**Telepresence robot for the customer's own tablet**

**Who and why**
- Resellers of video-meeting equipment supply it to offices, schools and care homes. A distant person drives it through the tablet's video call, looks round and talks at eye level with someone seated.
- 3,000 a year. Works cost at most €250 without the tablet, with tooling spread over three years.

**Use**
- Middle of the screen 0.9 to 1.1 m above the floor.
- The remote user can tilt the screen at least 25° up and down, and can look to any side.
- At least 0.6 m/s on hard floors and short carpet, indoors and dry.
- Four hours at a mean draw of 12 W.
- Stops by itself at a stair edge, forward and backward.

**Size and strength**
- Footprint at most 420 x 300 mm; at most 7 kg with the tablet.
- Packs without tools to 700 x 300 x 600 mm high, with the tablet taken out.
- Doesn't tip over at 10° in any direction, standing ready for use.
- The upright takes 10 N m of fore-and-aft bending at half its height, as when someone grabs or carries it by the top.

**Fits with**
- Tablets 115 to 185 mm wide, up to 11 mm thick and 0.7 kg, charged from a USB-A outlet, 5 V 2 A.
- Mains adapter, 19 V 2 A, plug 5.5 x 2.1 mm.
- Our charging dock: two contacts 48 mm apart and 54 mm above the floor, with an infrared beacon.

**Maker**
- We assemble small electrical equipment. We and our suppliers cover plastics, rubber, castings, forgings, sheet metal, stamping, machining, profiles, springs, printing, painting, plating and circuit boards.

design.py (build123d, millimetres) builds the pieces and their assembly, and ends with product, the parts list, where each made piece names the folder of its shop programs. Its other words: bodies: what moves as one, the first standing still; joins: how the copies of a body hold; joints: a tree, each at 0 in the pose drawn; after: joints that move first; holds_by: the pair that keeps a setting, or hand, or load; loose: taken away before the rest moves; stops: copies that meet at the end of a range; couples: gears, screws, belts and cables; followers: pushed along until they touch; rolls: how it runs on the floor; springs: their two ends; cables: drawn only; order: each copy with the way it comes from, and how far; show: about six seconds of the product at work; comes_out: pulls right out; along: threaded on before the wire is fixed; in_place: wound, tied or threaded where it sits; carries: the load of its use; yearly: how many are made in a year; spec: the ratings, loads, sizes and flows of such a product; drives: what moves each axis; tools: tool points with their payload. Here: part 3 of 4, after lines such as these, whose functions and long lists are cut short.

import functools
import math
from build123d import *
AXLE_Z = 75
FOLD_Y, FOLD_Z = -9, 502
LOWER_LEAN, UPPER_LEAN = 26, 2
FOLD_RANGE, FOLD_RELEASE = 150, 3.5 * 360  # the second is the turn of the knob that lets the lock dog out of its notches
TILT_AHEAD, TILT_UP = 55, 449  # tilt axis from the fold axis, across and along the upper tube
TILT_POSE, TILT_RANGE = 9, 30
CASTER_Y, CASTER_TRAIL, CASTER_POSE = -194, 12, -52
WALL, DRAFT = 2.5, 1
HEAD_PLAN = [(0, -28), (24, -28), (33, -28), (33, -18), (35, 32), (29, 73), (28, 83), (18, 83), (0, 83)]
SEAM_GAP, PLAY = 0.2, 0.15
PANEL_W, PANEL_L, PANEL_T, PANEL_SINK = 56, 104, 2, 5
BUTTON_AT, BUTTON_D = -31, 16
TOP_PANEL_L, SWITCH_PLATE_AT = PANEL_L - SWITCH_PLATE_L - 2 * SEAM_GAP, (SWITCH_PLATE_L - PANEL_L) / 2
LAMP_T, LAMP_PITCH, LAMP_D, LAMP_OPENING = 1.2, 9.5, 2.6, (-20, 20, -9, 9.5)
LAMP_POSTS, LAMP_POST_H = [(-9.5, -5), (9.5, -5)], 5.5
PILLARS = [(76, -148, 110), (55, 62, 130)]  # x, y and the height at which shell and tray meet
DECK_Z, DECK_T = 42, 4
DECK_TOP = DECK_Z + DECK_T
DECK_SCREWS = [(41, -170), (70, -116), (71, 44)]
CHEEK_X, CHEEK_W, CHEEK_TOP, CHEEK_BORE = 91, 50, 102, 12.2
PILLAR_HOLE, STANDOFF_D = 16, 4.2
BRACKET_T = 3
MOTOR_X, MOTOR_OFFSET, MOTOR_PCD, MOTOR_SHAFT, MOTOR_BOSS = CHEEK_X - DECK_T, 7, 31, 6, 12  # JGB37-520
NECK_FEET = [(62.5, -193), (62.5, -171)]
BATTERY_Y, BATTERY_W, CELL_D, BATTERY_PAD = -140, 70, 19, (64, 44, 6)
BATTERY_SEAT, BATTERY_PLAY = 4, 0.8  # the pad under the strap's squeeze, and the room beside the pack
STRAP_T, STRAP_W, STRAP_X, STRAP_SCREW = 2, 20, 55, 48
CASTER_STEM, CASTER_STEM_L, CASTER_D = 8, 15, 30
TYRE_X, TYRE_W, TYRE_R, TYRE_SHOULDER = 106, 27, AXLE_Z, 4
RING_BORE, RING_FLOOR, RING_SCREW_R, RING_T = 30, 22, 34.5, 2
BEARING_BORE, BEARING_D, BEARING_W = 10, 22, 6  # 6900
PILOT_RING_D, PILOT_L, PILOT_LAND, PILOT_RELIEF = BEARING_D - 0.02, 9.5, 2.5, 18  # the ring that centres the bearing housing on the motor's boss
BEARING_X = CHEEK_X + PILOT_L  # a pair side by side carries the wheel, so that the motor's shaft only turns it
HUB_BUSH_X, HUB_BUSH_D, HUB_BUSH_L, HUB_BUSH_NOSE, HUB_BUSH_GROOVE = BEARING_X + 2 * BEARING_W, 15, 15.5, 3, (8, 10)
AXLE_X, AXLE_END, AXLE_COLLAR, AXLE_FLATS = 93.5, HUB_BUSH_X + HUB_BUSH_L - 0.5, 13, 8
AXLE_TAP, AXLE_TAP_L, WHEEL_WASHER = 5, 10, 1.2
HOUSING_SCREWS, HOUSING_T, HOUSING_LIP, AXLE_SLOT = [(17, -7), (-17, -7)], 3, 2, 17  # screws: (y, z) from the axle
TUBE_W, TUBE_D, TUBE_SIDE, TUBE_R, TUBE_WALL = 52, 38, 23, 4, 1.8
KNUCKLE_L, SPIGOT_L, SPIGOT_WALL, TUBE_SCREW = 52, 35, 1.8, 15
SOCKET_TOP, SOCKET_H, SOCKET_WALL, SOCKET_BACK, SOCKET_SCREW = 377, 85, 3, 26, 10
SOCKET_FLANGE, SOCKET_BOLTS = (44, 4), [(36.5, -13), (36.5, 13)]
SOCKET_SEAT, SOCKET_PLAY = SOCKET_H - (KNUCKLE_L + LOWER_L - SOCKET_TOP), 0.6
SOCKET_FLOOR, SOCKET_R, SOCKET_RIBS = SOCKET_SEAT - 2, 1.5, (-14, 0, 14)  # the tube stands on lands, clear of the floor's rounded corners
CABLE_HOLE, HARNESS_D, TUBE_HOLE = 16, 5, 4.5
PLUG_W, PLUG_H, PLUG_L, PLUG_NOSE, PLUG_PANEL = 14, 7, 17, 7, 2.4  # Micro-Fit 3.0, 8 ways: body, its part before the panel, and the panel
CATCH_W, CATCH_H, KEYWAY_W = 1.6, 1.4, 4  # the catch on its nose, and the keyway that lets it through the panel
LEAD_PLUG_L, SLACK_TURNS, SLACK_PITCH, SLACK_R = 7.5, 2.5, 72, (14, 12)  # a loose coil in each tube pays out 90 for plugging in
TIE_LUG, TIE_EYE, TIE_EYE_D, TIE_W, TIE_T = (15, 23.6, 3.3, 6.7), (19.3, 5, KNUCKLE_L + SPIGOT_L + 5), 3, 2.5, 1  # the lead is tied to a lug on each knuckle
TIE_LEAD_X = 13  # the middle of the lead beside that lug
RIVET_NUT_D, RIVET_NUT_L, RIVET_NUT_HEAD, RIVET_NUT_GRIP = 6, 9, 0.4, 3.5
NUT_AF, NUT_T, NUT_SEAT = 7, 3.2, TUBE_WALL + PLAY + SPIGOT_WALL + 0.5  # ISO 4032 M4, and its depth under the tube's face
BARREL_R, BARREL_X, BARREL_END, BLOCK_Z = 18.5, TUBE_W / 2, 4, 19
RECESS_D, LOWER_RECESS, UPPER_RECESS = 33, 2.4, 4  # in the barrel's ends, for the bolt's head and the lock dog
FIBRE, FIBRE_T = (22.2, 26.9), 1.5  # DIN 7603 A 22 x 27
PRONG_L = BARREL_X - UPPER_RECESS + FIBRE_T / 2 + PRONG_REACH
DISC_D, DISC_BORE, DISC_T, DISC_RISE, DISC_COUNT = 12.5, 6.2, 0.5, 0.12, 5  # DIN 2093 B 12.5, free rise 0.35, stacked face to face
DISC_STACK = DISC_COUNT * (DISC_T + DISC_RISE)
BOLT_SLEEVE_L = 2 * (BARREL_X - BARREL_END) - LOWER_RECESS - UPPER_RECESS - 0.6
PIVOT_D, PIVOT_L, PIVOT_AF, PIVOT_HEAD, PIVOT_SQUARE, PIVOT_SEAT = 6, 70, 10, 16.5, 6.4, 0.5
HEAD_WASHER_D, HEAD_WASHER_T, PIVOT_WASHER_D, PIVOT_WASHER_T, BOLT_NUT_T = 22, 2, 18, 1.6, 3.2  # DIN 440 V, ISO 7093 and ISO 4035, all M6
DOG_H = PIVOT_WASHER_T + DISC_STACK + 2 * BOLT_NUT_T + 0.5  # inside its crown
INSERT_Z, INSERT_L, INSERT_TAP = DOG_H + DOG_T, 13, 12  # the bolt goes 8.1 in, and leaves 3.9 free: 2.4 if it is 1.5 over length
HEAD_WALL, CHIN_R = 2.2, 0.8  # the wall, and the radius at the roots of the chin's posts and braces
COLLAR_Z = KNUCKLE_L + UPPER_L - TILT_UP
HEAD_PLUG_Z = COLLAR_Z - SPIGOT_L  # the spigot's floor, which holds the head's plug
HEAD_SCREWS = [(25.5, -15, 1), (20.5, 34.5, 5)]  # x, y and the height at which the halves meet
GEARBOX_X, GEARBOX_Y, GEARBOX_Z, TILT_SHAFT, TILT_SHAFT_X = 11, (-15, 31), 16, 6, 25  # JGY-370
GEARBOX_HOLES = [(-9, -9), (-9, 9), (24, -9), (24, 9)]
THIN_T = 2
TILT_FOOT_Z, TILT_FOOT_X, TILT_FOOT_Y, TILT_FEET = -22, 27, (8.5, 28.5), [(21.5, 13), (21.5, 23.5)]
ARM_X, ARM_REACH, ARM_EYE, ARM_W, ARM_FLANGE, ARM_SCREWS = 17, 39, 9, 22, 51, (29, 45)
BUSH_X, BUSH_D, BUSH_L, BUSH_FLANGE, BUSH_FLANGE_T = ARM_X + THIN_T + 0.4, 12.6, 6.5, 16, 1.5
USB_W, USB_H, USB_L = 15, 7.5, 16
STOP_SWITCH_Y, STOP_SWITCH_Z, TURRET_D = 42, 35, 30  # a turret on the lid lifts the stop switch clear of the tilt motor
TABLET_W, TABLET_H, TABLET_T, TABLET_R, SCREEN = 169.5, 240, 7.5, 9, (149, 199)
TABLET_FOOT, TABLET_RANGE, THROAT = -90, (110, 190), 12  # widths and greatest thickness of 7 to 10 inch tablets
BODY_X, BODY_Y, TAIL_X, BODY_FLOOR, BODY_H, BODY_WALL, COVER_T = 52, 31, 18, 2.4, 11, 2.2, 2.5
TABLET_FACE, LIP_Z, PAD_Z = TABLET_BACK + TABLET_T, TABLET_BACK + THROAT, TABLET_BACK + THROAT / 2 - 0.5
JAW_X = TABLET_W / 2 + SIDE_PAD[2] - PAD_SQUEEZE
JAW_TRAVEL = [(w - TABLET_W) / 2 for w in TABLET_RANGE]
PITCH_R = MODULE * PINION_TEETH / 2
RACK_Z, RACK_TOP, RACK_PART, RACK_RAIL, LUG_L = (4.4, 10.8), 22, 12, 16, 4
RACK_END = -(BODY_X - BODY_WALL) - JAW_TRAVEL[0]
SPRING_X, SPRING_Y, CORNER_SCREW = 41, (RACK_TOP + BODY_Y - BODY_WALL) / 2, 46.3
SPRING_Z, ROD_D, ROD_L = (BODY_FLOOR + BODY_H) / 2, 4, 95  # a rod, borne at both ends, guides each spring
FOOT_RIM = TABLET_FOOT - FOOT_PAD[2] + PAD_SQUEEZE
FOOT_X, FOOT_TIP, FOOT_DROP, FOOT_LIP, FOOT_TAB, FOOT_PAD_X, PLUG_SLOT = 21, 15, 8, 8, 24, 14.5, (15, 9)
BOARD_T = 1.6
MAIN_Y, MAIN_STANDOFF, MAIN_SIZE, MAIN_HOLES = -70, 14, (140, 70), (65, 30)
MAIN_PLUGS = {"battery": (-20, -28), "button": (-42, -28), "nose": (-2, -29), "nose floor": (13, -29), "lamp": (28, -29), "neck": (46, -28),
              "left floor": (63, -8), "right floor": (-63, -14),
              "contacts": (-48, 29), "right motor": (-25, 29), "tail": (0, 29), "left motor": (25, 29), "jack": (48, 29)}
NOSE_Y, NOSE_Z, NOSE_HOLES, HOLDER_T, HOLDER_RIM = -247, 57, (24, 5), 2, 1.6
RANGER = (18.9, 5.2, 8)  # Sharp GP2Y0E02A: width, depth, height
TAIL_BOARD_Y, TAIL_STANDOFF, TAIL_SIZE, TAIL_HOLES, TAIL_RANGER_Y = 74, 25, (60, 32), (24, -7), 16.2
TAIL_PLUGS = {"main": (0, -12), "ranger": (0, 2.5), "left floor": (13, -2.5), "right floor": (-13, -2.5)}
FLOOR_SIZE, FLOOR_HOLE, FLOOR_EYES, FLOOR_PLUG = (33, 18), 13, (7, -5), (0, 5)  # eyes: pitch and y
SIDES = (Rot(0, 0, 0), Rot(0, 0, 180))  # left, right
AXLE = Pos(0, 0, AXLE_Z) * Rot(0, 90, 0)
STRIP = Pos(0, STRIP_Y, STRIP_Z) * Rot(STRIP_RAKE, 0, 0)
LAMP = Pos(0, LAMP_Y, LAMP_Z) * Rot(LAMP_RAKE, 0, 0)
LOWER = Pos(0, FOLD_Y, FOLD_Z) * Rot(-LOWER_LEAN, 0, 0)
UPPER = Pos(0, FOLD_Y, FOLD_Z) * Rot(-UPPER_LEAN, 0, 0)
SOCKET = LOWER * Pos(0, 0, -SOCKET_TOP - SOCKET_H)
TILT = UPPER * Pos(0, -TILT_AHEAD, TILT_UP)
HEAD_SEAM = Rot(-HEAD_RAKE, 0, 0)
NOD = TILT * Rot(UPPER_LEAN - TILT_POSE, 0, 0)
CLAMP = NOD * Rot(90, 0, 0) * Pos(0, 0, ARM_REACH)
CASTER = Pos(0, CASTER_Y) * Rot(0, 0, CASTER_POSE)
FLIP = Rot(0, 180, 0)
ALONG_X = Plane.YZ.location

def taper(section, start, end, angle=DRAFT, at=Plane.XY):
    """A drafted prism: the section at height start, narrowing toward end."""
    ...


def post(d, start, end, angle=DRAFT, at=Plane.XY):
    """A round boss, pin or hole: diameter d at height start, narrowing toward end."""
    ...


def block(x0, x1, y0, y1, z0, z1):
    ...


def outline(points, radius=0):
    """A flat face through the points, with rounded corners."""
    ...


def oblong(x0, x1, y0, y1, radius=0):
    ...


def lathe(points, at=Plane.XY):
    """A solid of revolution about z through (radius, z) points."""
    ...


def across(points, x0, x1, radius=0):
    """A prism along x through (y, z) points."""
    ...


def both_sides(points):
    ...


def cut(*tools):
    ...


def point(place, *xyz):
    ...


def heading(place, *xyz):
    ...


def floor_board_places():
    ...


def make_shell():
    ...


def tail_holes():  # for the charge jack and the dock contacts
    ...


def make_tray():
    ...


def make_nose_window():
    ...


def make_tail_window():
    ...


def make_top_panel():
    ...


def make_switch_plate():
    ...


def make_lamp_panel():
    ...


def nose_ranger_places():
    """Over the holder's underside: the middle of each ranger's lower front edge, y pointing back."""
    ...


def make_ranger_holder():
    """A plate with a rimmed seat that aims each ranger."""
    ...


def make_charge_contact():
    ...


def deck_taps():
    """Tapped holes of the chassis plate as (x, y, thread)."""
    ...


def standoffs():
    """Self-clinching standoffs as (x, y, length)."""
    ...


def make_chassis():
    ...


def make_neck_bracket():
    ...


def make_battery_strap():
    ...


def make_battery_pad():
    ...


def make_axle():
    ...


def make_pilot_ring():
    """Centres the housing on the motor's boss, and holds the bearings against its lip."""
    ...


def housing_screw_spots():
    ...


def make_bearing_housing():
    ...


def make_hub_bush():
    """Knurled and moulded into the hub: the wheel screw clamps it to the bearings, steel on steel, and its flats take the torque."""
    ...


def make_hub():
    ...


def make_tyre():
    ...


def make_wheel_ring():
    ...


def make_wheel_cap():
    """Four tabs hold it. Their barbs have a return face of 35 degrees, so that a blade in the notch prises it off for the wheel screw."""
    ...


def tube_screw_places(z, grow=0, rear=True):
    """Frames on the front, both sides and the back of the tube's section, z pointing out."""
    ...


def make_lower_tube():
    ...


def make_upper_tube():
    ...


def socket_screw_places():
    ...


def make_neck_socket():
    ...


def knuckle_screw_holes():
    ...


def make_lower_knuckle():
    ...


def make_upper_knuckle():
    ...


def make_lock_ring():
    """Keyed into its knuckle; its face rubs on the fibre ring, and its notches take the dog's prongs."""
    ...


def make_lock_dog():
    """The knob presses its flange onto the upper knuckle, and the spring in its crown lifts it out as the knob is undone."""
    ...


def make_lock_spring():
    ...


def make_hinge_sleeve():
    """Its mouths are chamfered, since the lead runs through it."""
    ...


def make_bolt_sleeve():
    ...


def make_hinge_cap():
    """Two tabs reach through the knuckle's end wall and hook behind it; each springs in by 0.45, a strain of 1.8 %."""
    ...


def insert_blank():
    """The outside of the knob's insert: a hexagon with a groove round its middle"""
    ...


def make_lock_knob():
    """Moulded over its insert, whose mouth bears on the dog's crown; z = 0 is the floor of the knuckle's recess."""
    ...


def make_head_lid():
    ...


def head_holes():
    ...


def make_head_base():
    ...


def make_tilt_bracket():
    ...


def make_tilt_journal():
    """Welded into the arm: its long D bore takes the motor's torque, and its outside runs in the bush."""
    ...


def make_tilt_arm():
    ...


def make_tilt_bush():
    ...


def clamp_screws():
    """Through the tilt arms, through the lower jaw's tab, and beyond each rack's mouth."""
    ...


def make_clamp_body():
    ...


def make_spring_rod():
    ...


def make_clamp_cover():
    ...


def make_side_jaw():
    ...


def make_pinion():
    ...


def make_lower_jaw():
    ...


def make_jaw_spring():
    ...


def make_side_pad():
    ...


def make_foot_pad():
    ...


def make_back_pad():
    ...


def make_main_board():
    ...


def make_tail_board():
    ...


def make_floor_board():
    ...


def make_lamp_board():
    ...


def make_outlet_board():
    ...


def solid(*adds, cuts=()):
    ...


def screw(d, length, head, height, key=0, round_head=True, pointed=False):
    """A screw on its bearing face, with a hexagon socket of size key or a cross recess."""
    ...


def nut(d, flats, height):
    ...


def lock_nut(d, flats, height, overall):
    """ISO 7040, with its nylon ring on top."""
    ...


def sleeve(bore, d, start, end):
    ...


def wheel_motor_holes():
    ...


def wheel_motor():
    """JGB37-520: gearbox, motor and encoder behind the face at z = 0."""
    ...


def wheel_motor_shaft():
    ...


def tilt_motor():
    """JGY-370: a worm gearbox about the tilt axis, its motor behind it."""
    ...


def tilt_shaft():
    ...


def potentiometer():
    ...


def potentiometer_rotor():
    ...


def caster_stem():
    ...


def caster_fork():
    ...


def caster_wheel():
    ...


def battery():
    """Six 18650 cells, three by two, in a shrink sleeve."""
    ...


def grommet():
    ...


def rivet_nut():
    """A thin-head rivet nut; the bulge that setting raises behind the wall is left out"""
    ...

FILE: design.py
def knob_insert():
    return solid(insert_blank(), cuts=[post(PIVOT_D, 0, INSERT_TAP, 0)])


def cable_tie():
    """Drawn tight round the lead and through the lug's eye, at the height of that eye; its tail is cut off."""
    (x, y, _), r = TIE_EYE, HARNESS_D / 2
    loop = lambda grow: oblong(TIE_LEAD_X - r - grow, x - 0.75 + grow, y - r - grow, y + r + grow, 1.3 + grow)
    head = block(TIE_LEAD_X - 1, TIE_LEAD_X + 3, y - r - 4, y - r - 0.5, -2.2, 2.2)
    return solid(taper(loop(TIE_T), -TIE_W / 2, TIE_W / 2, 0), head, cuts=[taper(loop(0), -TIE_W, TIE_W, 0)])


def panel_plug():
    """Its face looks along z. It snaps into its panel from behind; z = 0 is the panel's outer face."""
    w, h, back = PLUG_W / 2, PLUG_H / 2, -PLUG_PANEL
    barb = outline([(w, 0.05), (w + 0.6, 0.05), (w, 3)])
    catch = [(h, PLUG_NOSE - 3.5), (h + CATCH_H, PLUG_NOSE - 3.5), (h + CATCH_H, PLUG_NOSE - 3), (h, PLUG_NOSE - 0.5)]
    return solid(block(-w, w, -h, h, PLUG_NOSE - PLUG_L, PLUG_NOSE), block(-w - 2, w + 2, -h, h, back - 1.2, back), *(side * taper(barb, -2, 2, 0, Plane.XZ) for side in SIDES),
                 across(catch, -CATCH_W / 2, CATCH_W / 2), cuts=[block(0.8 - w, w - 0.8, 0.8 - h, h - 0.8, 0, PLUG_NOSE)])


def lead_plug():
    """As it sits in the panel plug, its latch over the catch."""
    w, h, end = PLUG_W / 2, PLUG_H / 2, PLUG_NOSE + LEAD_PLUG_L
    latch = h + CATCH_H + 0.1
    return solid(block(0.85 - w, w - 0.85, 0.85 - h, h - 0.85, 0.1, PLUG_NOSE), block(0.5 - w, w - 0.5, -h, h, PLUG_NOSE, end),
                 block(-1.7, 1.7, h, latch, end - 2, end), block(-1.7, 1.7, latch, latch + 0.8, PLUG_NOSE - 5, end), block(-1.7, 1.7, latch - 0.8, latch, PLUG_NOSE - 5, PLUG_NOSE - 3.55))


def ranger():
    """On the middle of its lower front edge; emitter and receiver look toward -y, each through its own lens."""
    width, depth, height = RANGER
    return solid(block(-width / 2, width / 2, 0, depth, 0, height), cuts=[post(3.6, -0.6, 0, 0, Pos(x, 0, height / 2) * Plane.XZ.location) for x in (-5, 5)])

def disc_spring():
    """As pressed; it stands on its outer edge."""
    bore, r = DISC_BORE / 2, DISC_D / 2
    return solid(lathe([(r, 0), (r, DISC_T), (bore, DISC_T + DISC_RISE), (bore, DISC_RISE)]))


def head_washer():
    half = PIVOT_SQUARE / 2 + 0.1
    return solid(post(HEAD_WASHER_D, 0, HEAD_WASHER_T, 0), cuts=[block(-half, half, -half, half, 0, HEAD_WASHER_T)])


def coach_bolt():
    """DIN 603, on the underside of its head."""
    r, half = PIVOT_HEAD / 2, PIVOT_SQUARE / 2
    with BuildPart() as bolt:
        with BuildSketch(Plane.XZ):
            with BuildLine():
                Polyline((0, 3.6), (0, -PIVOT_L), (PIVOT_D / 2 - 0.6, -PIVOT_L), (PIVOT_D / 2, 0.6 - PIVOT_L), (PIVOT_D / 2, 0), (r, 0), (r, 0.5))
                TangentArc((0, 3.6), (r, 0.5), tangent=(1, 0))
            make_face()
        revolve(axis=Axis.Z)
        add(taper(oblong(-half, half, -half, half, 0.8), 0, -3.6, 0))
    return bolt.part


def power_button():
    return solid(lathe([(0, 1.2), (6, 1.2), (6, 0.8), (6.5, 0.8), (6.5, 1.4), (8, 1.4), (9, 0.5), (9, 0), (BUTTON_D / 2, 0), (BUTTON_D / 2, -14), (7, -14), (7, -20), (0, -20)]))


def charge_jack():
    return solid(lathe([(1, 1), (1, -7), (2.9, -7), (2.9, 2), (5, 2), (5, 0), (4, 0), (4, -8), (3.25, -8), (3.25, -13), (0, -13), (0, 1)]))


def usb_outlet():
    """A USB-A socket whose two flanges straddle the wall; y = 0 is the wall's outside. Its pins, which stand in the outlet board, are left out"""
    w = USB_W / 2
    return solid(block(-w, w, 1 - USB_L, 1, -USB_H, -0.05), *(block(-w - 1.5, w + 1.5, y, y + 0.9, -USB_H - 1.5, -0.05) for y in (0.1, -HEAD_WALL - 1.1)),
                 cuts=[block(-6.2, 6.2, -8, 1, -6.2, -1.3) - block(-5.5, 5.5, -8, 0, -3.6, -1.8)])


def screen():
    return solid(block(-SCREEN[0] / 2, SCREEN[0] / 2, -SCREEN[1] / 2, SCREEN[1] / 2, -1, 0))


def tablet():
    with BuildPart() as slab:
        with BuildSketch():
            RectangleRounded(TABLET_W, TABLET_H, TABLET_R)
        extrude(amount=-TABLET_T)
        fillet(slab.faces().sort_by(Axis.Z)[0].edges(), 3)
        cut(screen())
    return slab.part


# ================================================================ assembly
def on_both(place):
    return [side * place for side in SIDES]


def spots(points, z, turn=Location()):
    return [Pos(x, y, z) * turn for x, y, *_ in points]


WHEELS = on_both(AXLE * Pos(0, 0, TYRE_X))
MOTORS = on_both(AXLE * Pos(0, 0, MOTOR_X))
HOUSINGS = on_both(AXLE * Pos(0, 0, CHEEK_X))
BEARINGS = [housing * Pos(0, 0, PILOT_L + k * BEARING_W) for housing in HOUSINGS for k in (0, 1)]
JAWS = [CLAMP * side for side in SIDES]
LOWER_KNUCKLE = LOWER * FLIP
KNOB = LOWER * Pos(UPPER_RECESS - BARREL_X, 0, 0) * Rot(LOWER_LEAN, 0, 0) * Rot(0, -90, 0) * Rot(0, 0, 90)
PIVOT = LOWER_KNUCKLE * ALONG_X * Pos(0, 0, -BARREL_X) * FLIP
HEAD_WASHER = PIVOT * Pos(0, 0, PIVOT_SEAT - LOWER_RECESS)
DISCS = [KNOB * Pos(0, 0, PIVOT_WASHER_T + (k + k % 2) * (DISC_T + DISC_RISE)) * Rot(0, 180 * (k % 2), 0) for k in range(DISC_COUNT)]
NECK_PLUGS = [SOCKET * Pos(0, 0, SOCKET_FLOOR), TILT * Pos(0, TILT_AHEAD, HEAD_PLUG_Z) * FLIP]
BUTTON = STRIP * Pos(0, BUTTON_AT, PANEL_T - PANEL_SINK)
STOP_SWITCH = TILT * Pos(0, STOP_SWITCH_Y, STOP_SWITCH_Z)
LAMPS = LAMP * Pos(0, 0, -LAMP_T - LAMP_POST_H - BOARD_T)
MAIN = Pos(0, MAIN_Y, DECK_Z + MAIN_STANDOFF)
NOSE = Pos(0, NOSE_Y, NOSE_Z)
REAR = Pos(0, TAIL_BOARD_Y, DECK_Z + TAIL_STANDOFF)
RANGERS = [*(NOSE * place for place in nose_ranger_places()), REAR * Pos(0, TAIL_RANGER_Y, BOARD_T) * Rot(0, 0, 180)]
PORTS = [place for place, _, _ in tail_holes()]
TERMINAL_Z = -WALL - NUT_T - 0.8  # each ring terminal lies between two nuts
TABLET = CLAMP * Pos(0, TABLET_FOOT + TABLET_H / 2, TABLET_FACE)
USB = TILT * HEAD_SEAM * Pos(0, HEAD_PLAN[-1][1])
OUTLET = USB * Pos(0, 1 - USB_L - BOARD_T, -USB_H / 2) * Rot(-90, 0, 0)
SPIGOT_HOLES = [*(knuckle * place for knuckle in (LOWER_KNUCKLE, UPPER) for place, _, _ in knuckle_screw_holes()), *(TILT * place for place, _, _ in head_holes())]
TUBE_SCREWS = [place * Pos(0, 0, TUBE_WALL + PLAY) for place in SPIGOT_HOLES]
SOCKET_SCREWS = [SOCKET * place for place in socket_screw_places()]
RIVET_NUTS = [SOCKET * place for place in tube_screw_places(SOCKET_H - SOCKET_SCREW, rear=False)]
BIG_TAPPERS = [*spots(both_sides(DECK_SCREWS), DECK_TOP), *(Pos(x, y, z - WALL) * FLIP for x, y, z in both_sides(PILLARS))]
TAPPERS = [*(wheel * Rot(0, 0, 120 * k) * Pos(RING_SCREW_R, 0, RING_FLOOR + RING_T) for wheel in WHEELS for k in range(3)),
           *(NOSE * place for place in spots(both_sides([NOSE_HOLES]), HOLDER_T)), *(TILT * place for place in spots(TILT_FEET, TILT_FOOT_Z + THIN_T)),
           *(TILT * Pos(x, y, z - HEAD_WALL) * FLIP for x, y, z in both_sides(HEAD_SCREWS)),
           *(CLAMP * place for place in spots(clamp_screws()[4:], 0, FLIP))]
ARM_TAPPERS = [CLAMP * place for place in spots(clamp_screws()[:4], -THIN_T, FLIP)]
SMALL_TAPPERS = [*(place * Pos(x, 0, -BOARD_T) * FLIP for place in floor_board_places() for x in (FLOOR_HOLE, -FLOOR_HOLE)), *(LAMPS * place for place in spots(LAMP_POSTS, 0, FLIP))]
MOTOR_SCREWS = [motor * place for motor in MOTORS for place in spots(wheel_motor_holes(), DECK_T)]
M3_SCREWS = [*(housing * place for housing in HOUSINGS for place in spots(housing_screw_spots(), HOUSING_T)),
             *(Pos(x, y, DECK_Z + length + BOARD_T) for x, y, length in standoffs()),
             *(TILT * Pos(GEARBOX_X + THIN_T, y, z) * ALONG_X for y, z in GEARBOX_HOLES),
             *(TILT * Pos(-GEARBOX_X - 1.5, y, z) * ALONG_X * FLIP for y, z in GEARBOX_HOLES[:2])]
M4_SCREWS = [*spots(both_sides(NECK_FEET), DECK_TOP + BRACKET_T), *spots(deck_taps()[-2:], DECK_TOP + STRAP_T)]
SOCKET_WASHERS = [SOCKET * place for place in spots(both_sides(SOCKET_BOLTS), SOCKET_FLANGE[1])]

if __name__ == "__main__":
    axle, housing, hub, tyre, ring, cap = make_axle(), make_bearing_housing(), make_hub(), make_tyre(), make_wheel_ring(), make_wheel_cap()
    pilot_ring, hub_bush, spring_rod, eye, disc, fixed_plug, free_plug = make_pilot_ring(), make_hub_bush(), make_spring_rod(), ranger(), disc_spring(), panel_plug(), lead_plug()
    contact, floor_board, lock_ring, arm, bush = make_charge_contact(), make_floor_board(), make_lock_ring(), make_tilt_arm(), make_tilt_bush()
    journal, jaw, jaw_spring, side_pad, foot_pad = make_tilt_journal(), make_side_jaw(), make_jaw_spring(), make_side_pad(), make_foot_pad()
    motor, motor_shaft, tie, button_nut = wheel_motor(), wheel_motor_shaft(), cable_tie(), nut(BUTTON_D, 19, 3)
    outer_ring, inner_ring = sleeve(13.9, BEARING_D, 0, BEARING_W), sleeve(BEARING_BORE, 13.8, 0, BEARING_W)
    big_tapper, tapper, small_tapper = screw(3.5, 13, 6.6, 2.9, pointed=True), screw(2.9, 9.5, 5.5, 2.4, pointed=True), screw(2.2, 6.5, 4.2, 1.8, pointed=True)
    m3_screw, m4_screw, socket_screw = screw(3, 6, 5.6, 2.4), screw(4, 8, 7.6, 2.2, 2.5), screw(4, 12, 7.6, 2.2, 2.5)
    arm_tapper, wheel_screw, wheel_washer = screw(2.9, 13, 5.5, 2.4, pointed=True), screw(AXLE_TAP, 10, 9.5, 2.75, 3), sleeve(5.3, 15, 0, WHEEL_WASHER)
    socket_bolt, motor_screw, thin_nut = screw(5, 16, 8.5, 5, 4, round_head=False), screw(3, 8, 5.6, 2.4), nut(PIVOT_D, PIVOT_AF, BOLT_NUT_T)
    terminal, m5_washer, m4_nut, m5_nut, tube_rivet = sleeve(4.3, 9, 0, 0.8), sleeve(5.3, 10, 0, 1), nut(4, NUT_AF, NUT_T), lock_nut(5, 8, 4.7, 6.2), rivet_nut()
    short_standoff, long_standoff = sleeve(3, STANDOFF_D, 0, MAIN_STANDOFF), sleeve(3, STANDOFF_D, 0, TAIL_STANDOFF)
    assembly = Compound(children=[
        Location() * make_tray(),  # Tray-1
        Location() * make_shell(),  # Shell-1
        Location() * make_nose_window(),  # Nose window-1
        Location() * make_tail_window(),  # Tail window-1
        STRIP * Pos(0, (PANEL_L - TOP_PANEL_L) / 2, -PANEL_SINK) * make_top_panel(),  # Top panel-1
        STRIP * Pos(0, SWITCH_PLATE_AT, -PANEL_SINK) * make_switch_plate(),  # Switch plate-1
        LAMP * make_lamp_panel(),  # Lamp panel-1
        LAMPS * make_lamp_board(),  # Lamp board-1
        BUTTON * power_button(),  # Power button-1
        *[place * Pos(0, 0, -PANEL_T - 3) * button_nut for place in (BUTTON, STOP_SWITCH)],  # Button nut
        PORTS[0] * charge_jack(),  # Charge jack-1
        PORTS[0] * Pos(0, 0, -WALL - 2) * nut(8, 10, 2),  # Jack nut-1
        *[port * contact for port in PORTS[1:]],  # Charge contact
        *[port * Pos(0, 0, TERMINAL_Z) * terminal for port in PORTS[1:]],  # Ring terminal
        *[port * Pos(0, 0, z) * m4_nut for z in (-WALL - NUT_T, TERMINAL_Z - NUT_T) for port in PORTS[1:]],  # Contact nut
        *[place * Pos(0, 0, -BOARD_T) * floor_board for place in floor_board_places()],  # Floor board
        NOSE * make_ranger_holder(),  # Ranger holder-1
        *[place * eye for place in RANGERS],  # Ranger
        REAR * make_tail_board(),  # Tail board-1
        MAIN * make_main_board(),  # Main board-1
        Pos(0, 0, DECK_Z) * make_chassis(),  # Chassis-1
        *[place * short_standoff for place in spots(standoffs()[:4], DECK_Z)],  # Short standoff
        *[place * long_standoff for place in spots(standoffs()[4:], DECK_Z)],  # Long standoff
        Pos(0, BATTERY_Y, DECK_TOP) * make_battery_pad(),  # Battery pad-1
        Pos(0, BATTERY_Y, DECK_TOP + BATTERY_SEAT) * battery(),  # Battery-1
        Pos(0, BATTERY_Y, DECK_TOP) * make_battery_strap(),  # Battery strap-1
        Pos(0, CASTER_Y) * caster_stem(),  # Caster stem-1
        Pos(0, CASTER_Y, DECK_TOP) * lock_nut(CASTER_STEM, 13, 6.8, 9.2),  # Caster nut-1
        CASTER * caster_fork(),  # Caster fork-1
        CASTER * Pos(0, CASTER_TRAIL, CASTER_D / 2) * ALONG_X * caster_wheel(),  # Caster wheel-1
        *[place * motor for place in MOTORS],  # Wheel motor
        *[place * motor_shaft for place in MOTORS],  # Wheel motor shaft
        *[place * axle for place in on_both(AXLE * Pos(0, 0, AXLE_X))],  # Axle
        *[place * pilot_ring for place in HOUSINGS],  # Pilot ring
        *[place * housing for place in HOUSINGS],  # Bearing housing
        *[place * outer_ring for place in BEARINGS],  # Bearing outer ring
        *[place * inner_ring for place in BEARINGS],  # Bearing inner ring
        *[place * hub_bush for place in on_both(AXLE * Pos(0, 0, HUB_BUSH_X))],  # Hub bush
        *[place * hub for place in WHEELS],  # Hub
        *[place * tyre for place in WHEELS],  # Tyre
        *[place * ring for place in WHEELS],  # Wheel ring
        *[place * cap for place in WHEELS],  # Wheel cap
        *[place * wheel_washer for place in on_both(AXLE * Pos(0, 0, HUB_BUSH_X + HUB_BUSH_L))],  # Wheel washer
        *[place * wheel_screw for place in on_both(AXLE * Pos(0, 0, HUB_BUSH_X + HUB_BUSH_L + WHEEL_WASHER))],  # Wheel screw
        Pos(0, 0, DECK_TOP) * make_neck_bracket(),  # Neck bracket-1
        SOCKET * grommet(),  # Grommet-1
        SOCKET * make_neck_socket(),  # Neck socket-1
        *[place * m5_washer for place in SOCKET_WASHERS],  # Socket washer
        *[place * Pos(0, 0, 1) * socket_bolt for place in SOCKET_WASHERS],  # Socket bolt
        *[SOCKET * place * m5_nut for place in spots(both_sides(SOCKET_BOLTS), -BRACKET_T, FLIP)],  # Socket nut
        SOCKET * Pos(0, 0, SOCKET_SEAT) * make_lower_tube(),  # Lower tube-1
        *[place * tube_rivet for place in RIVET_NUTS],  # Rivet nut
        *[place * socket_screw for place in SOCKET_SCREWS],  # Socket screw
        LOWER_KNUCKLE * make_lower_knuckle(),  # Lower knuckle-1
        UPPER * make_upper_knuckle(),  # Upper knuckle-1
        *[place * ALONG_X * lock_ring for place in (LOWER_KNUCKLE, UPPER)],  # Lock ring
        LOWER * ALONG_X * sleeve(*FIBRE, -FIBRE_T / 2, FIBRE_T / 2),  # Fibre ring-1
        LOWER * ALONG_X * make_hinge_sleeve(),  # Hinge sleeve-1
        HEAD_WASHER * head_washer(),  # Head washer-1
        HEAD_WASHER * Pos(0, 0, HEAD_WASHER_T) * coach_bolt(),  # Pivot bolt-1
        PIVOT * Pos(0, 0, -LOWER_RECESS - BARREL_END - BOLT_SLEEVE_L) * make_bolt_sleeve(),  # Bolt sleeve-1
        PIVOT * make_hinge_cap(),  # Hinge cap-1
        *[place * Pos(0, 0, TIE_EYE[2]) * tie for place in (LOWER_KNUCKLE, UPPER)],  # Cable tie
        KNOB * sleeve(6.4, PIVOT_WASHER_D, 0, PIVOT_WASHER_T),  # Pivot washer-1
        *[place * disc for place in DISCS],  # Disc spring
        *[KNOB * Pos(0, 0, PIVOT_WASHER_T + DISC_STACK + k * BOLT_NUT_T) * thin_nut for k in (0, 1)],  # Bolt nut
        KNOB * Pos(0, 0, PIVOT_WASHER_T) * make_lock_spring(),  # Lock spring-1
        UPPER * ALONG_X * make_lock_dog(),  # Lock dog-1
        KNOB * Pos(0, 0, INSERT_Z) * knob_insert(),  # Knob insert-1
        KNOB * make_lock_knob(),  # Lock knob-1
        UPPER * Pos(0, 0, KNUCKLE_L) * make_upper_tube(),  # Upper tube-1
        TILT * make_head_base(),  # Head base-1
        TILT * make_head_lid(),  # Head lid-1
        STOP_SWITCH * power_button(),  # Stop switch-1
        *[place * fixed_plug for place in NECK_PLUGS],  # Panel plug
        *[place * free_plug for place in NECK_PLUGS],  # Lead plug
        USB * usb_outlet(),  # USB outlet-1
        OUTLET * make_outlet_board(),  # Outlet board-1
        TILT * make_tilt_bracket(),  # Tilt bracket-1
        TILT * tilt_motor(),  # Tilt motor-1
        NOD * tilt_shaft(),  # Tilt shaft-1
        TILT * potentiometer(),  # Potentiometer-1
        NOD * potentiometer_rotor(),  # Potentiometer rotor-1
        *[NOD * turn * arm for turn in (Location(), FLIP)],  # Tilt arm
        *[NOD * turn * ALONG_X * Pos(0, 0, ARM_X + THIN_T) * journal for turn in (Location(), FLIP)],  # Tilt journal
        *[TILT * turn * ALONG_X * Pos(0, 0, BUSH_X) * bush for turn in (Location(), FLIP)],  # Tilt bush
        CLAMP * make_clamp_body(),  # Clamp body-1
        CLAMP * make_clamp_cover(),  # Clamp cover-1
        CLAMP * make_pinion(),  # Pinion-1
        *[place * jaw for place in JAWS],  # Side jaw
        *[place * Pos(RACK_END + LUG_L, SPRING_Y, SPRING_Z) * ALONG_X * jaw_spring for place in JAWS],  # Jaw spring
        *[place * Pos(-BODY_X, SPRING_Y, SPRING_Z) * ALONG_X * spring_rod for place in JAWS],  # Spring rod
        *[place * Pos(JAW_X, 0, PAD_Z) * Rot(0, -90, 0) * side_pad for place in JAWS],  # Side pad
        CLAMP * Pos(0, FOOT_RIM) * Rot(-90, 0, 0) * make_lower_jaw(),  # Lower jaw-1
        *[CLAMP * Pos(x, FOOT_RIM, PAD_Z) * Rot(-90, 0, 0) * foot_pad for x in (FOOT_PAD_X, -FOOT_PAD_X)],  # Foot pad
        CLAMP * Pos(0, 0, BODY_H + COVER_T) * make_back_pad(),  # Back pad-1
        TABLET * tablet(),  # Tablet-1
        TABLET * screen(),  # Tablet screen-1
        *[place * Pos(0, 0, -NUT_SEAT - NUT_T) * Rot(0, 0, 30) * m4_nut for place in TUBE_SCREWS],  # Tube nut
        *[place * m4_screw for place in TUBE_SCREWS],  # Tube screw
        *[place * big_tapper for place in BIG_TAPPERS],  # Large tapping screw
        *[place * tapper for place in TAPPERS],  # Tapping screw
        *[place * arm_tapper for place in ARM_TAPPERS],  # Long tapping screw
        *[place * small_tapper for place in SMALL_TAPPERS],  # Small tapping screw
        *[place * m3_screw for place in M3_SCREWS],  # Pan screw
        *[place * motor_screw for place in MOTOR_SCREWS],  # Motor screw
        *[place * m4_screw for place in M4_SCREWS],  # Chassis screw
    ])


# ================================================================ product
def copies(name, *numbers):
    return [f"{name}-{n}" for n in numbers]


def made(name, material, finish, **more):
    return {name: {"folder": name.lower().replace(" ", "_"), "material": material, "finish": finish, **more}}


def bought(name, what, **more):
    return {name: {"bought": what, **more}}


def thread(d, pitch, start, end, male=False):
    return {"male": male, "d": d, "pitch": pitch, "from": list(start), "to": list(end)}


def put(what, place=Location(), way=(0, 0, 1), travel=30):
    return {"put": [what] if isinstance(what, str) else what, "from": heading(place, *way), "travel": travel}


def drive_in(name, places, *numbers):
    """Screws, each along its own axis."""
    steps = {}
    for n in numbers:
        steps.setdefault(tuple(heading(places[n - 1], 0, 0, 1)), []).append(f"{name}-{n}")
    return [{"put": names, "from": list(way), "travel": 20} for way, names in steps.items()]


def group(name, first, *steps):
    return {"group": name, "steps": [{"put": [first] if isinstance(first, str) else first}, *steps]}


DOWN, LEFT, RIGHT = (0, 0, -1), (1, 0, 0), (-1, 0, 0)
GREY, SILVER, BLACK = "#7d7e80 paint", "#96979a paint", "#161616 plastic"
WHEEL_MOTOR = "JGB37-520 spur gearbox motor 12 V 7 W 56:1 107 rpm with Hall encoder"
TILT_MOTOR = "JGY-370 worm gearbox motor 12 V 3 W 1000:1 6 rpm, double shaft"
CASTER_UNIT, POTENTIOMETER, TABLET_UNIT = "swivel castor 30 mm with ball race and M8 stem", "hollow-shaft potentiometer 10 k, 6 mm D bore", "9.7 inch tablet"


def drive_steps(n):
    motor, side = MOTORS[n - 1], ("left", "right")[n - 1]
    return [put([f"Wheel motor-{n}", f"Wheel motor shaft-{n}"], motor, DOWN), *drive_in("Motor screw", MOTOR_SCREWS, *range(4 * n - 3, 4 * n + 1)),
            group(f"{side} bearing", f"Bearing housing-{n}", *(put([f"Bearing outer ring-{k}", f"Bearing inner ring-{k}"], motor, DOWN) for k in (2 * n, 2 * n - 1)),
                  put(f"Axle-{n}", motor, DOWN, 45), put(f"Pilot ring-{n}", motor, DOWN)),
            put(f"@{side} bearing", motor, travel=40), *drive_in("Pan screw", M3_SCREWS, 2 * n - 1, 2 * n)]


def wheel_steps(n):
    wheel, side = WHEELS[n - 1], ("left", "right")[n - 1]
    return [group(f"{side} wheel", f"Hub bush-{n}", put(f"Hub-{n}", wheel), put(f"Tyre-{n}", wheel), put(f"Wheel ring-{n}", wheel), *drive_in("Tapping screw", TAPPERS, *range(3 * n - 2, 3 * n + 1))),
            put(f"@{side} wheel", wheel, travel=50), put(f"Wheel washer-{n}", wheel), put(f"Wheel screw-{n}", wheel), put(f"Wheel cap-{n}", wheel)]


def arm_steps(n, way):
    return [group(f"arm {n}", f"Tilt arm-{n}", put(f"Tilt journal-{n}", way=way)), put(f"@arm {n}", way=way)]


def wheel_body(n):
    return [*(f"{name}-{n}" for name in ("Wheel motor shaft", "Axle", "Hub bush", "Hub", "Tyre", "Wheel ring", "Wheel cap", "Wheel washer", "Wheel screw")),
            *copies("Bearing inner ring", 2 * n - 1, 2 * n), *copies("Tapping screw", *range(3 * n - 2, 3 * n + 1))]


def spring_ends(n):
    return {"copy": f"Jaw spring-{n}", "from": ["clamp", point(JAWS[n - 1], SPRING_X, SPRING_Y, SPRING_Z)],
            "to": [("left jaw", "right jaw")[n - 1], point(JAWS[n - 1], RACK_END + LUG_L, SPRING_Y, SPRING_Z)]}


def cable(d, colour, *stops):
    """A cable through points on the base, or through (body, point) pairs. The second and the last but one only give the headings of its ends."""
    stops = [stop if isinstance(stop[0], str) else ("base", stop) for stop in stops]
    first, last = ((Vector(*b) - Vector(*a)).normalized() for (_, a), (_, b) in (stops[:2], stops[-2:]))
    stops = [stops[0], *stops[2:-2], stops[-1]]
    at = [Vector(*p) for _, p in stops]
    legs = [(b - a).normalized() for a, b in zip(at, at[1:])]
    ways = [first, *((a + b).normalized() for a, b in zip(legs, legs[1:])), last]
    return {"d": d, "finish": f"{colour} rubber", "through": [[body, [round(v, 2) for v in p], [round(v, 3) for v in way]] for (body, _), p, way in zip(stops, at, ways)]}


def lead(*stops, apart=(1, 0, 0)):
    """A board's lead: supply and signal cores in one sleeve, the return beside it."""
    return [cable(d, colour, *(list(Vector(*p) + Vector(apart) * side) for p in stops)) for d, colour, side in ((2.2, "grey", 0.8), (1.2, "black", -1))]


def plug(name):
    """The lead's way up out of its plug on the main board."""
    return [point(MAIN, *MAIN_PLUGS[name], BOARD_T + z) for z in (6, 12)]


def neck(place, *points):
    return [("upper neck", point(place, *p)) for p in points]


def floor_lead(n):
    return [point(floor_board_places()[n], 0, FLOOR_PLUG[1] + y, 1.6) for y in (2, 7)]


def tail_plug(name):
    return [point(REAR, *TAIL_PLUGS[name], BOARD_T + z) for z in (6, 12)]


def ranger_lead(n):
    return [point(RANGERS[n], 0, RANGER[1] + y, RANGER[2] / 2) for y in (0, 4)]


def slack(start, hand=1):
    """The neck lead's loose coil, from that height up the inside of a tube, with its ways in and out."""
    (a, b), steps = SLACK_R, round(8 * SLACK_TURNS)
    coil = [(a * math.sin(k * math.pi / 4), b * math.cos(k * math.pi / 4), start + k * SLACK_PITCH / 8) for k in range(steps + 1)]
    return [(hand * x, y, z) for x, y, z in ((-11, 7, start - 15), *coil, (-7, -8, coil[-1][2] + 14))]


def knuckle_lead():
    """The neck lead's way from a knuckle's barrel to its tie. It passes behind the bolt, so that folding slackens it; it bows in the hollow between."""
    return [(-9, 4.8, 7.5), (-12, 0, 20), (-7, -2, 42), (8, 2.5, 68), *((TIE_LEAD_X, TIE_EYE[1], TIE_EYE[2] + z) for z in (-5, -2, 2, 5))]


def plug_ends(n, sign):
    """Out of a neck plug: from the lead's half (1) or from the back of the panel's half (-1)."""
    start = PLUG_NOSE + (LEAD_PLUG_L if sign > 0 else -PLUG_L)
    return [(("base", "upper neck")[n], point(NECK_PLUGS[n], 0, 0, start + sign * z)) for z in (0, 5)]


HARNESS_END, NOSE_FORK = (0, TILT_AHEAD, COLLAR_Z - 6), (0, -228, 69)

product = {
    "name": "Telepresence robot",
    "yearly": 3000,
    "pieces": {
        **made("Tray", "ABS", BLACK), **made("Shell", "ABS", GREY), **made("Nose window", "PC", "#0c0c0e plastic"), **made("Tail window", "PC", "#0c0c0e plastic"),
        **made("Top panel", "PC", "#f0f0f0 plastic"), **made("Switch plate", "PC", "#b4b5b7 plastic"),
        **made("Lamp panel", "PC", "#c9cacc plastic"), **made("Charge contact", "brass C360", "nickel"), **made("Ranger holder", "ABS", BLACK),
        **made("Chassis", "mild steel S235", "zinc steel"), **made("Neck bracket", "mild steel S235", "zinc steel"),
        **made("Battery strap", "steel DC01", "zinc steel"), **made("Battery pad", "foam", "black foam"),
        **made("Axle", "free-cutting steel 11SMnPb30", "blackened steel"), **made("Bearing housing", "PA6-GF30", BLACK), **made("Hub", "ABS", BLACK), **made("Tyre", "TPU", "black rubber"),
        **made("Pilot ring", "aluminium 6061-T6", "aluminium"), **made("Hub bush", "free-cutting steel 11SMnPb30", "blackened steel"),
        **made("Wheel ring", "ABS", "#e6e6e6 plastic"), **made("Wheel cap", "ABS", "#88898b paint"),
        **made("Neck socket", "PA6-GF30", BLACK), **made("Lower tube", "aluminium 6063-T6", "aluminium"), **made("Upper tube", "aluminium 6063-T6", "aluminium"),
        **made("Lower knuckle", "PA6-GF30", BLACK), **made("Upper knuckle", "PA6-GF30", BLACK), **made("Lock ring", "zinc", "zinc"), **made("Hinge sleeve", "brass C360", "brass"),
        **made("Lock dog", "zinc", "zinc"), **made("Lock spring", "spring steel", "steel"), **made("Bolt sleeve", "brass C260", "brass"),
        **made("Hinge cap", "PA6", BLACK), **made("Lock knob", "PA6", BLACK), **made("Head base", "ABS", SILVER), **made("Head lid", "ABS", SILVER),
        **made("Tilt bracket", "steel DC01", "zinc steel"), **made("Tilt arm", "steel DC01", "zinc steel"), **made("Tilt journal", "mild steel S235", "zinc steel"),
        **made("Tilt bush", "acetal (POM)", "white plastic"),
        **made("Clamp body", "PC-ABS", "#8c8d90 plastic"), **made("Clamp cover", "PC-ABS", "#8c8d90 plastic"), **made("Side jaw", "PC-ABS", "#8c8d90 plastic"),
        **made("Lower jaw", "PC-ABS", "#8c8d90 plastic"), **made("Pinion", "acetal (POM)", "white plastic"), **made("Jaw spring", "spring steel", "steel"), **made("Spring rod", "stainless steel 304", "steel"),
        **made("Side pad", "rubber CR", "black rubber"), **made("Foot pad", "rubber CR", "black rubber"), **made("Back pad", "rubber CR", "black rubber"),
        **made("Main board", "FR4", "green"), **made("Tail board", "FR4", "green"), **made("Floor board", "FR4", "green"), **made("Lamp board", "FR4", "green"), **made("Outlet board", "FR4", "green"),
        **bought("Wheel motor", WHEEL_MOTOR, finish="steel", material="steel", grams=175, threads=[thread(3, 0.5, (x, y, 0), (x, y, -5)) for x, y in wheel_motor_holes()]),
        **bought("Wheel motor shaft", WHEEL_MOTOR, finish="steel", material="steel", grams=10),
        **bought("Tilt motor", TILT_MOTOR, finish="steel", material="steel", grams=155,
                 threads=[thread(3, 0.5, (side * GEARBOX_X, y, z), (side * (GEARBOX_X - 6), y, z)) for y, z in GEARBOX_HOLES for side in (1, -1)]),
        **bought("Tilt shaft", TILT_MOTOR, finish="steel", material="steel", grams=11),
        **bought("Potentiometer", POTENTIOMETER, finish="blue plastic", material="PA6", grams=4), **bought("Potentiometer rotor", POTENTIOMETER, finish="white plastic", material="PA6", grams=1),
        **bought("Caster stem", CASTER_UNIT, finish="zinc steel", material="steel", grams=10, threads=[thread(CASTER_STEM, 1.25, (0, 0, DECK_Z + CASTER_STEM_L), (0, 0, DECK_Z + 1), True)]),
        **bought("Caster fork", CASTER_UNIT, finish="blackened steel", material="steel", grams=25), **bought("Caster nut", "ISO7040 M8"),

        **bought("Caster wheel", CASTER_UNIT, finish="black rubber", material="PA6", grams=9),
        **bought("Battery", "lithium-ion battery pack 3S2P 18650 11.1 V 5000 mAh with protection and thermistor", finish="blue plastic", grams=300),
        **bought("Power button", "latching push switch 16 mm 24 V 5 A", finish="#3a3a3c plastic", grams=12, threads=[thread(BUTTON_D, 1, (0, 0, 0), (0, 0, -14), True)]),
        **bought("Stop switch", "latching push switch 16 mm 24 V 5 A, normally closed", finish="#c0201c plastic", grams=12, threads=[thread(BUTTON_D, 1, (0, 0, 0), (0, 0, -14), True)]),
        **bought("Button nut", "panel nut M16x1", finish="nickel", material="brass", grams=3, threads=[thread(BUTTON_D, 1, (0, 0, 0), (0, 0, 3))]),
        **bought("Charge jack", "JACK 5.5x2.1"), **bought("Jack nut", "panel nut M8x1", finish="nickel", material="brass", threads=[thread(8, 1, (0, 0, 0), (0, 0, 2))]),
        **bought("Contact nut", "ISO4032 M4"), **bought("Ring terminal", "crimp ring terminal M4", finish="tin", material="copper"),  # its ring without the barrel
        **bought("USB outlet", "USB-A panel socket with solder pins 5 V 2 A", finish=BLACK, grams=4),
        **bought("Tablet", TABLET_UNIT, finish="#141414 plastic", grams=400, prop=True), **bought("Tablet screen", TABLET_UNIT, finish="#d3daf0 plastic", grams=70, prop=True),
        **bought("Bearing outer ring", "BEARING 6900"), **bought("Bearing inner ring", "BEARING 6900"),
        **bought("Short standoff", f"STANDOFF M3x{MAIN_STANDOFF}"), **bought("Long standoff", f"STANDOFF M3x{TAIL_STANDOFF}"), **bought("Tube nut", "ISO4032 M4"),
        **bought("Rivet nut", "blind rivet nut M4, thin head", finish="zinc steel", material="steel", threads=[thread(4, 0.7, (0, 0, -RIVET_NUT_GRIP), (0, 0, -RIVET_NUT_L))]),
        **bought("Grommet", "split cable grommet for a 16 mm hole in 3 mm sheet", finish="black rubber", material="rubber"),
        **bought("Panel plug", "Micro-Fit 3.0 panel-mount plug, 8 ways, keyed, 5 A", finish=BLACK, material="PA6", grams=2),
        **bought("Lead plug", "Micro-Fit 3.0 receptacle with latch, 8 ways, keyed, 5 A", finish=BLACK, material="PA6", grams=2),
        **bought("Ranger", "infrared triangulation distance sensor GP2Y0E02A 3.3 V 26 mA, 4 to 50 cm", finish=BLACK, material="PC", grams=1),
        **bought("Motor screw", "ISO7045 M3x8"), **bought("Wheel screw", "ISO7380 M5x10"),
        **bought("Wheel washer", "large washer ISO 7093 M5", finish="zinc steel", material="steel"),
        **bought("Socket bolt", "ISO4762 M5x16"), **bought("Socket washer", "ISO7089 M5"), **bought("Socket nut", "ISO7040 M5"), **bought("Socket screw", "ISO7380 M4x12", finish="blackened steel"),
        **bought("Pivot bolt", f"coach bolt DIN 603 M6 x {PIVOT_L}, full thread", finish="zinc steel", material="steel", threads=[thread(PIVOT_D, 1, (0, 0, -PIVOT_L), (0, 0, -4), True)]),
        **bought("Bolt nut", "ISO4035 M6"), **bought("Pivot washer", "large washer ISO 7093 M6", finish="zinc steel", material="steel"),
        **bought("Head washer", "square-hole washer DIN 440 V M6", finish="zinc steel", material="steel"),
        **bought("Disc spring", f"disc spring DIN 2093 {DISC_D} x {DISC_BORE} x {DISC_T}", finish="blackened steel", material="steel"),
        **bought("Fibre ring", "vulcanised fibre ring DIN 7603 A 22 x 27 x 1.5", finish="#8a3b2a plastic", material="bakelite"),
        **bought("Cable tie", f"cable tie {TIE_W} x 100", finish="white plastic", material="PA6", flexible=True),
        **bought("Knob insert", "blind moulded-in hexagon insert M6", finish="brass", material="brass", threads=[thread(PIVOT_D, 1, (0, 0, 0), (0, 0, INSERT_TAP))]),
        **bought("Tube screw", "ISO7380 M4x8", finish="blackened steel"), **bought("Chassis screw", "ISO7380 M4x8"), **bought("Pan screw", "ISO7045 M3x6"),
        **bought("Large tapping screw", "TAPPING 3.5x13"), **bought("Tapping screw", "TAPPING 2.9x9.5"), **bought("Long tapping screw", "TAPPING 2.9x13"),
        **bought("Small tapping screw", "TAPPING 2.2x6.5"),
    },
    "bodies": {
        "base": ["Chassis-1"], "left wheel": wheel_body(1), "right wheel": wheel_body(2), "caster fork": ["Caster fork-1"], "caster wheel": ["Caster wheel-1"],
        "lock knob": ["Lock knob-1", "Knob insert-1"], "lock dog": ["Lock dog-1"],
        "upper neck": ["Upper knuckle-1", "Lock ring-2", "Pivot washer-1", "Lock spring-1", "Cable tie-2", "Upper tube-1", "Head base-1", "Head lid-1", "Panel plug-2", "Lead plug-2",
                       "USB outlet-1", "Outlet board-1", "Tilt bracket-1", "Tilt motor-1", "Potentiometer-1", "Stop switch-1", "Button nut-2",
                       *copies("Tilt bush", 1, 2), *copies("Tube nut", *range(5, 13)), *copies("Tube screw", *range(5, 13)), *copies("Tapping screw", *range(9, 15)), *copies("Pan screw", *range(11, 17))],
        "clamp": ["Tilt shaft-1", "Potentiometer rotor-1", *copies("Tilt arm", 1, 2), "Clamp body-1", "Clamp cover-1", "Lower jaw-1", "Back pad-1", *copies("Foot pad", 1, 2),
                  *copies("Tilt journal", 1, 2), *copies("Jaw spring", 1, 2), *copies("Spring rod", 1, 2), *copies("Tapping screw", *range(15, 19)), *copies("Long tapping screw", 1, 2, 3, 4)],
        "left jaw": ["Side jaw-1", "Side pad-1"], "right jaw": ["Side jaw-2", "Side pad-2"], "pinion": ["Pinion-1"], "tablet": ["Tablet-1", "Tablet screen-1"],
    },
    "joins": [
        ["Nose window-1", "Tray-1", "glue"], ["Tail window-1", "Tray-1", "glue"], ["Top panel-1", "Shell-1", "glue"], ["Switch plate-1", "Shell-1", "glue"], ["Lamp panel-1", "Shell-1", "glue"],
        ["Battery pad-1", "Chassis-1", "glue"], ["Back pad-1", "Clamp cover-1", "glue"],
        *([name, "Chassis-1", "press"] for name in (*copies("Short standoff", 1, 2, 3, 4), *copies("Long standoff", 1, 2))),
        *(join for n in (1, 2) for join in ([f"Hub-{n}", f"Hub bush-{n}", "overmould"], [f"Tyre-{n}", f"Hub-{n}", "overmould"], [f"Wheel cap-{n}", f"Wheel ring-{n}", "snap"],
                                            [f"Spring rod-{n}", "Clamp body-1", "glue"], [f"Lead plug-{n}", f"Panel plug-{n}", "snap"],
                                            [f"Side pad-{n}", f"Side jaw-{n}", "glue"], [f"Foot pad-{n}", "Lower jaw-1", "glue"], [f"Tilt journal-{n}", f"Tilt arm-{n}", "weld"])),  # a flush TIG seam; the D bore is broached after it, square to the arm
        ["Lock ring-1", "Lower knuckle-1", "glue"], ["Lock ring-2", "Upper knuckle-1", "glue"],
        ["Fibre ring-1", "Lock ring-1", "glue"], ["Hinge sleeve-1", "Lock ring-1", "glue"],
        ["Hinge cap-1", "Lower knuckle-1", "snap"], ["Lock knob-1", "Knob insert-1", "overmould"],
        ["Cable tie-1", "Lower knuckle-1", "tie"], ["Cable tie-2", "Upper knuckle-1", "tie"], ["Outlet board-1", "USB outlet-1", "solder"],
        ["Panel plug-1", "Neck socket-1", "snap"], ["Panel plug-2", "Head base-1", "snap"],
        *([f"Tube nut-{4 * k + n}", host, "press"] for k, host in enumerate(("Lower knuckle-1", "Upper knuckle-1", "Head base-1")) for n in (1, 2, 3, 4)),
        *([name, "Ranger holder-1", "glue"] for name in copies("Ranger", 1, 2, 3, 4)), ["Ranger-5", "Tail board-1", "glue"],
        *([name, "Lower tube-1", "crimp"] for name in copies("Rivet nut", 1, 2, 3)),  # set by upsetting behind the wall
    ],
    "joints": [
        *({"name": name, "type": "hinge", "on": "base", "moves": name, "at": [x, 0, AXLE_Z], "axis": [1, 0, 0]} for name, x in (("left wheel", BEARING_X + BEARING_W), ("right wheel", -BEARING_X - BEARING_W))),
        {"name": "caster swivel", "type": "hinge", "on": "base", "moves": "caster fork", "at": [0, CASTER_Y, DECK_Z - 5], "axis": [0, 0, 1]},
        {"name": "caster wheel", "type": "hinge", "on": "caster fork", "moves": "caster wheel", "at": point(CASTER, 0, CASTER_TRAIL, CASTER_D / 2), "axis": heading(CASTER, *LEFT)},
        {"name": "fold lock", "type": "screw", "on": "base", "moves": "lock knob", "at": point(KNOB, 0, 0, 0), "axis": list(RIGHT), "pitch": 1, "range": [0, 8.2 * 360], "comes_out": True},
        {"name": "lock dog", "type": "slide", "on": "upper neck", "moves": "lock dog", "at": point(KNOB, 0, 0, 0), "axis": list(RIGHT), "range": [0, PRONG_L], "comes_out": True},
        # The neck locks open or folded, and is guided by hand between. The tablet comes out first: the robot then stands on its wheels all through the fold,
        # and 3 N at the head moves the neck, less than the 3.6 N that rears the base. With a tablet left in, the base rears onto the tray's skids from 40 degrees on, unless it is held down.
        {"name": "fold", "type": "hinge", "on": "base", "moves": "upper neck", "at": [0, FOLD_Y, FOLD_Z], "axis": list(RIGHT),
         "range": [0, FOLD_RANGE], "after": {"fold lock": FOLD_RELEASE}, "holds_by": ["Lock dog-1", "Lock ring-1"]},
        {"name": "tilt", "type": "hinge", "on": "upper neck", "moves": "clamp", "at": point(TILT, 0, 0, 0), "axis": list(RIGHT), "range": [-TILT_RANGE - TILT_POSE, TILT_RANGE - TILT_POSE]},
        *({"name": name, "type": "slide", "on": "clamp", "moves": name, "at": point(place, BODY_X, RACK_RAIL, sum(RACK_Z) / 2), "axis": heading(place, *LEFT), "range": JAW_TRAVEL}
          for name, place in zip(("left jaw", "right jaw"), JAWS)),
        {"name": "pinion", "type": "hinge", "on": "clamp", "moves": "pinion", "at": point(CLAMP, 0, 0, sum(RACK_Z) / 2), "axis": heading(CLAMP, *DOWN)},
        {"name": "tablet", "type": "slide", "on": "clamp", "moves": "tablet", "at": point(TABLET, 0, 0, 0), "axis": heading(CLAMP, 0, 1, 0), "range": [0, 130], "loose": True},
    ],
    "stops": [{"joint": "fold", "at": 0, "between": ["Upper knuckle-1", "Lower knuckle-1"]}, {"joint": "fold", "at": FOLD_RANGE, "between": ["Upper knuckle-1", "Lower knuckle-1"]},
              *({"joint": "left jaw", "at": at, "between": ["Side jaw-1", "Clamp body-1"]} for at in JAW_TRAVEL)],
    "couples": [{"follows": "pinion", "drive": "left jaw", "ratio": math.degrees(1 / PITCH_R), "between": ["Pinion-1", "Side jaw-1"]},
                {"follows": "right jaw", "drive": "pinion", "ratio": math.radians(PITCH_R), "between": ["Side jaw-2", "Pinion-1"]}],
    "followers": [{"joint": "lock dog", "between": ["Lock dog-1", "Knob insert-1"], "toward": 1}],
    "springs": [spring_ends(1), spring_ends(2), {"copy": "Lock spring-1", "from": ["upper neck", point(KNOB, 0, 0, PIVOT_WASHER_T)], "to": ["lock dog", point(KNOB, 0, 0, DOG_H)]}],
    "rolls": {"along": [0, -1, 0], "wheels": [["left wheel", "Tyre-1"], ["right wheel", "Tyre-2"], ["caster wheel", "Caster wheel-1"]]},
    "drives": [*({"joint": name, "by": [f"Wheel motor-{n}", f"Wheel motor shaft-{n}"], "rated": 0.45, "peak": 1.5, "speed": 558} for n, name in ((1, "left wheel"), (2, "right wheel"))),
               {"joint": "tilt", "by": ["Tilt motor-1", "Tilt shaft-1"], "rated": 1.5, "peak": 2.5, "speed": 30, "brake": True}],
    "tools": [{"on": "Clamp cover-1", "at": point(TABLET, 0, 0, -TABLET_T / 2), "payload_kg": 0.7}],
    # Supply rails
    #   battery, 11.1 V (12.6 V full), 5 A fuse: pack > fuse > power button > main board; the pack's own board cuts off overcharge, deep discharge and shorts
    #   feed: 19 V 2 A from the adapter or the dock, else the battery, through a diode each
    #   charger: feed > LT3652 > fuse > pack. It gives 1.5 A up to 12.6 V at the pack, ends by its timer, and stops outside 0 to 40 C by the pack's thermistor, with the button on or off
    #   5.17 V 3 A, step-down converter on the feed: USB outlet, through a resettable 2.6 A fuse; a TPS2514 on the outlet board, behind a TVS array, gives the tablet its charger signature
    #   3.3 V 0.4 A, a second converter on the feed: controller, Bluetooth module, encoders, potentiometer, rangers, floor eyes, lamps
    # Loads and inputs
    #   wheel motors, 0.6 A running and 2 A stalled: a DRV8871 each; motor lead with the encoder's four cores; speed is ramped at 1 m/s2, half of what rears the robot
    #   tilt motor, 0.25 A running: a DRV8871 that limits it to 0.4 A, 2.5 N m; potentiometer: analogue input; USB outlet
    #   foot lead > plug in the socket > neck lead > plug in the head: two cores of AWG 20 for the USB outlet (4.8 V at 2 A), six of AWG 26 for tilt motor, potentiometer and stop switch, which returns through the potentiometer's ground
    #   four nose rangers, three front floor boards, lamp board, tail board: a lead each to the controller; the tail ranger and the rear floor boards plug into the tail board
    #   each ranger has four cores: 3.3 V, output, ground and enable, which is held at 3.3 V: on the tail board, or by a splice at the fork of the nose's lead
    #   jack, dock and the charger's two state outputs: an input each; the wheels don't drive while the jack is live, and the lamps show charge and fault
    #   the power button cuts the battery from all drives
    #   the stop switch on the head opens a loop to ground; gates then set both inputs of each wheel motor's DRV8871 high, which brakes, whatever the controller does
    #   the loop is also an input of the controller, which drops its drive command when it opens; after it closes, the wheels start from rest on a new command only
    # Stopping at a drop or an obstacle
    #   forward at 0.73 m/s, only while both dipped rangers see floor: 58 to react and 133 to brake at 2 m/s2, against 300 of warning
    #   forward at 0.35 m/s otherwise: 4 and 31, against 69 from the nose's floor eyes to the caster and 99 from the side eyes to the tyres
    #   backward at 0.25 m/s: 3 and 31 at 1 m/s2, against 66 from the rear eyes to the tyres; they see the floor 2 outside the treads, so an edge met at a slant gives no less
    "cables": [
        cable(4, "red", (27, BATTERY_Y + 1.5 * CELL_D, 78), (27, -108, 78), (20, -88, 80), (0, -81, 91), (-17, -92, 84), *plug("battery")[::-1]),
        cable(3.5, "red", point(BUTTON, 0, 0, -20), point(BUTTON, 0, 0, -28), (-5, -88, 120), (-18, -55, 130), (-44, -46, 130), (-58, -70, 120), (-47, -93, 96), *plug("button")[::-1]),
        *(cable(4, "white", *((side * x, y, AXLE_Z + 22) for x, y in ((MOTOR_X - 54.5, -6), (MOTOR_X - 54.5, -12))), (side * 29, -27, 94), *plug(name)[::-1]) for side, name in ((1, "left motor"), (-1, "right motor"))),
        cable(3, "red", point(PORTS[0], 0, 0, -13), point(PORTS[0], 0, 0, -18), (14, 50, 60), (30, 32, 92), (44, 0, 108), (48, -32, 96), *plug("jack")[::-1]),
        *(cable(2, colour, point(port, 0, -5, TERMINAL_Z), point(port, 0, -7, TERMINAL_Z - 6), (port.position.X * 0.5 - 2, 56, 62), (x + 18, 32, 92), (x + 4, 0, 108), (x, -32, 96), (x, -41, 76), (x, -41, plug("contacts")[0][2]))
          for port, colour, x in zip(PORTS[1:], ("red", "black"), (MAIN_PLUGS["contacts"][0] + 1.25, MAIN_PLUGS["contacts"][0] - 1.25))),
        *lead(*tail_plug("main"), (0, 45, 94), (0, 0, 96), (0, -32, 90), *plug("tail")[::-1]),
        cable(1.5, "grey", *ranger_lead(4), *(point(REAR, 0, TAIL_PLUGS["ranger"][1] + y, BOARD_T + 2.2) for y in (4, 2))),
        *(core for n, side, name in ((3, 1, "left floor"), (4, -1, "right floor"))
          for core in lead(*floor_lead(n), (side * 80, 66.5, 25.3), (side * 72, 72, 30), (side * 67, 81, 43), (side * 55, 79, 66), (side * 37, 74, 87), (side * 20, 72, 87), *tail_plug(name)[::-1])),
        *(cable(1.8, "grey", *ranger_lead(n), (0.55 * RANGERS[n].position.X, -240, 69), (0, -231, 69), NOSE_FORK) for n in range(4)),
        cable(3.2, "grey", NOSE_FORK, (-1, -224, 68), (-20, -206, 66), (-39, -182, 72), (-43, -150, 92), (-22, -116, 106), *plug("nose")[::-1]),
        *lead(*floor_lead(0), (-2, -227, 47.5), (-12, -210, 51), (-24, -192, 56), (-38, -176, 62), (-44, -150, 84), (-30, -122, 97), (2, -106, 98), *plug("nose floor")[::-1]),
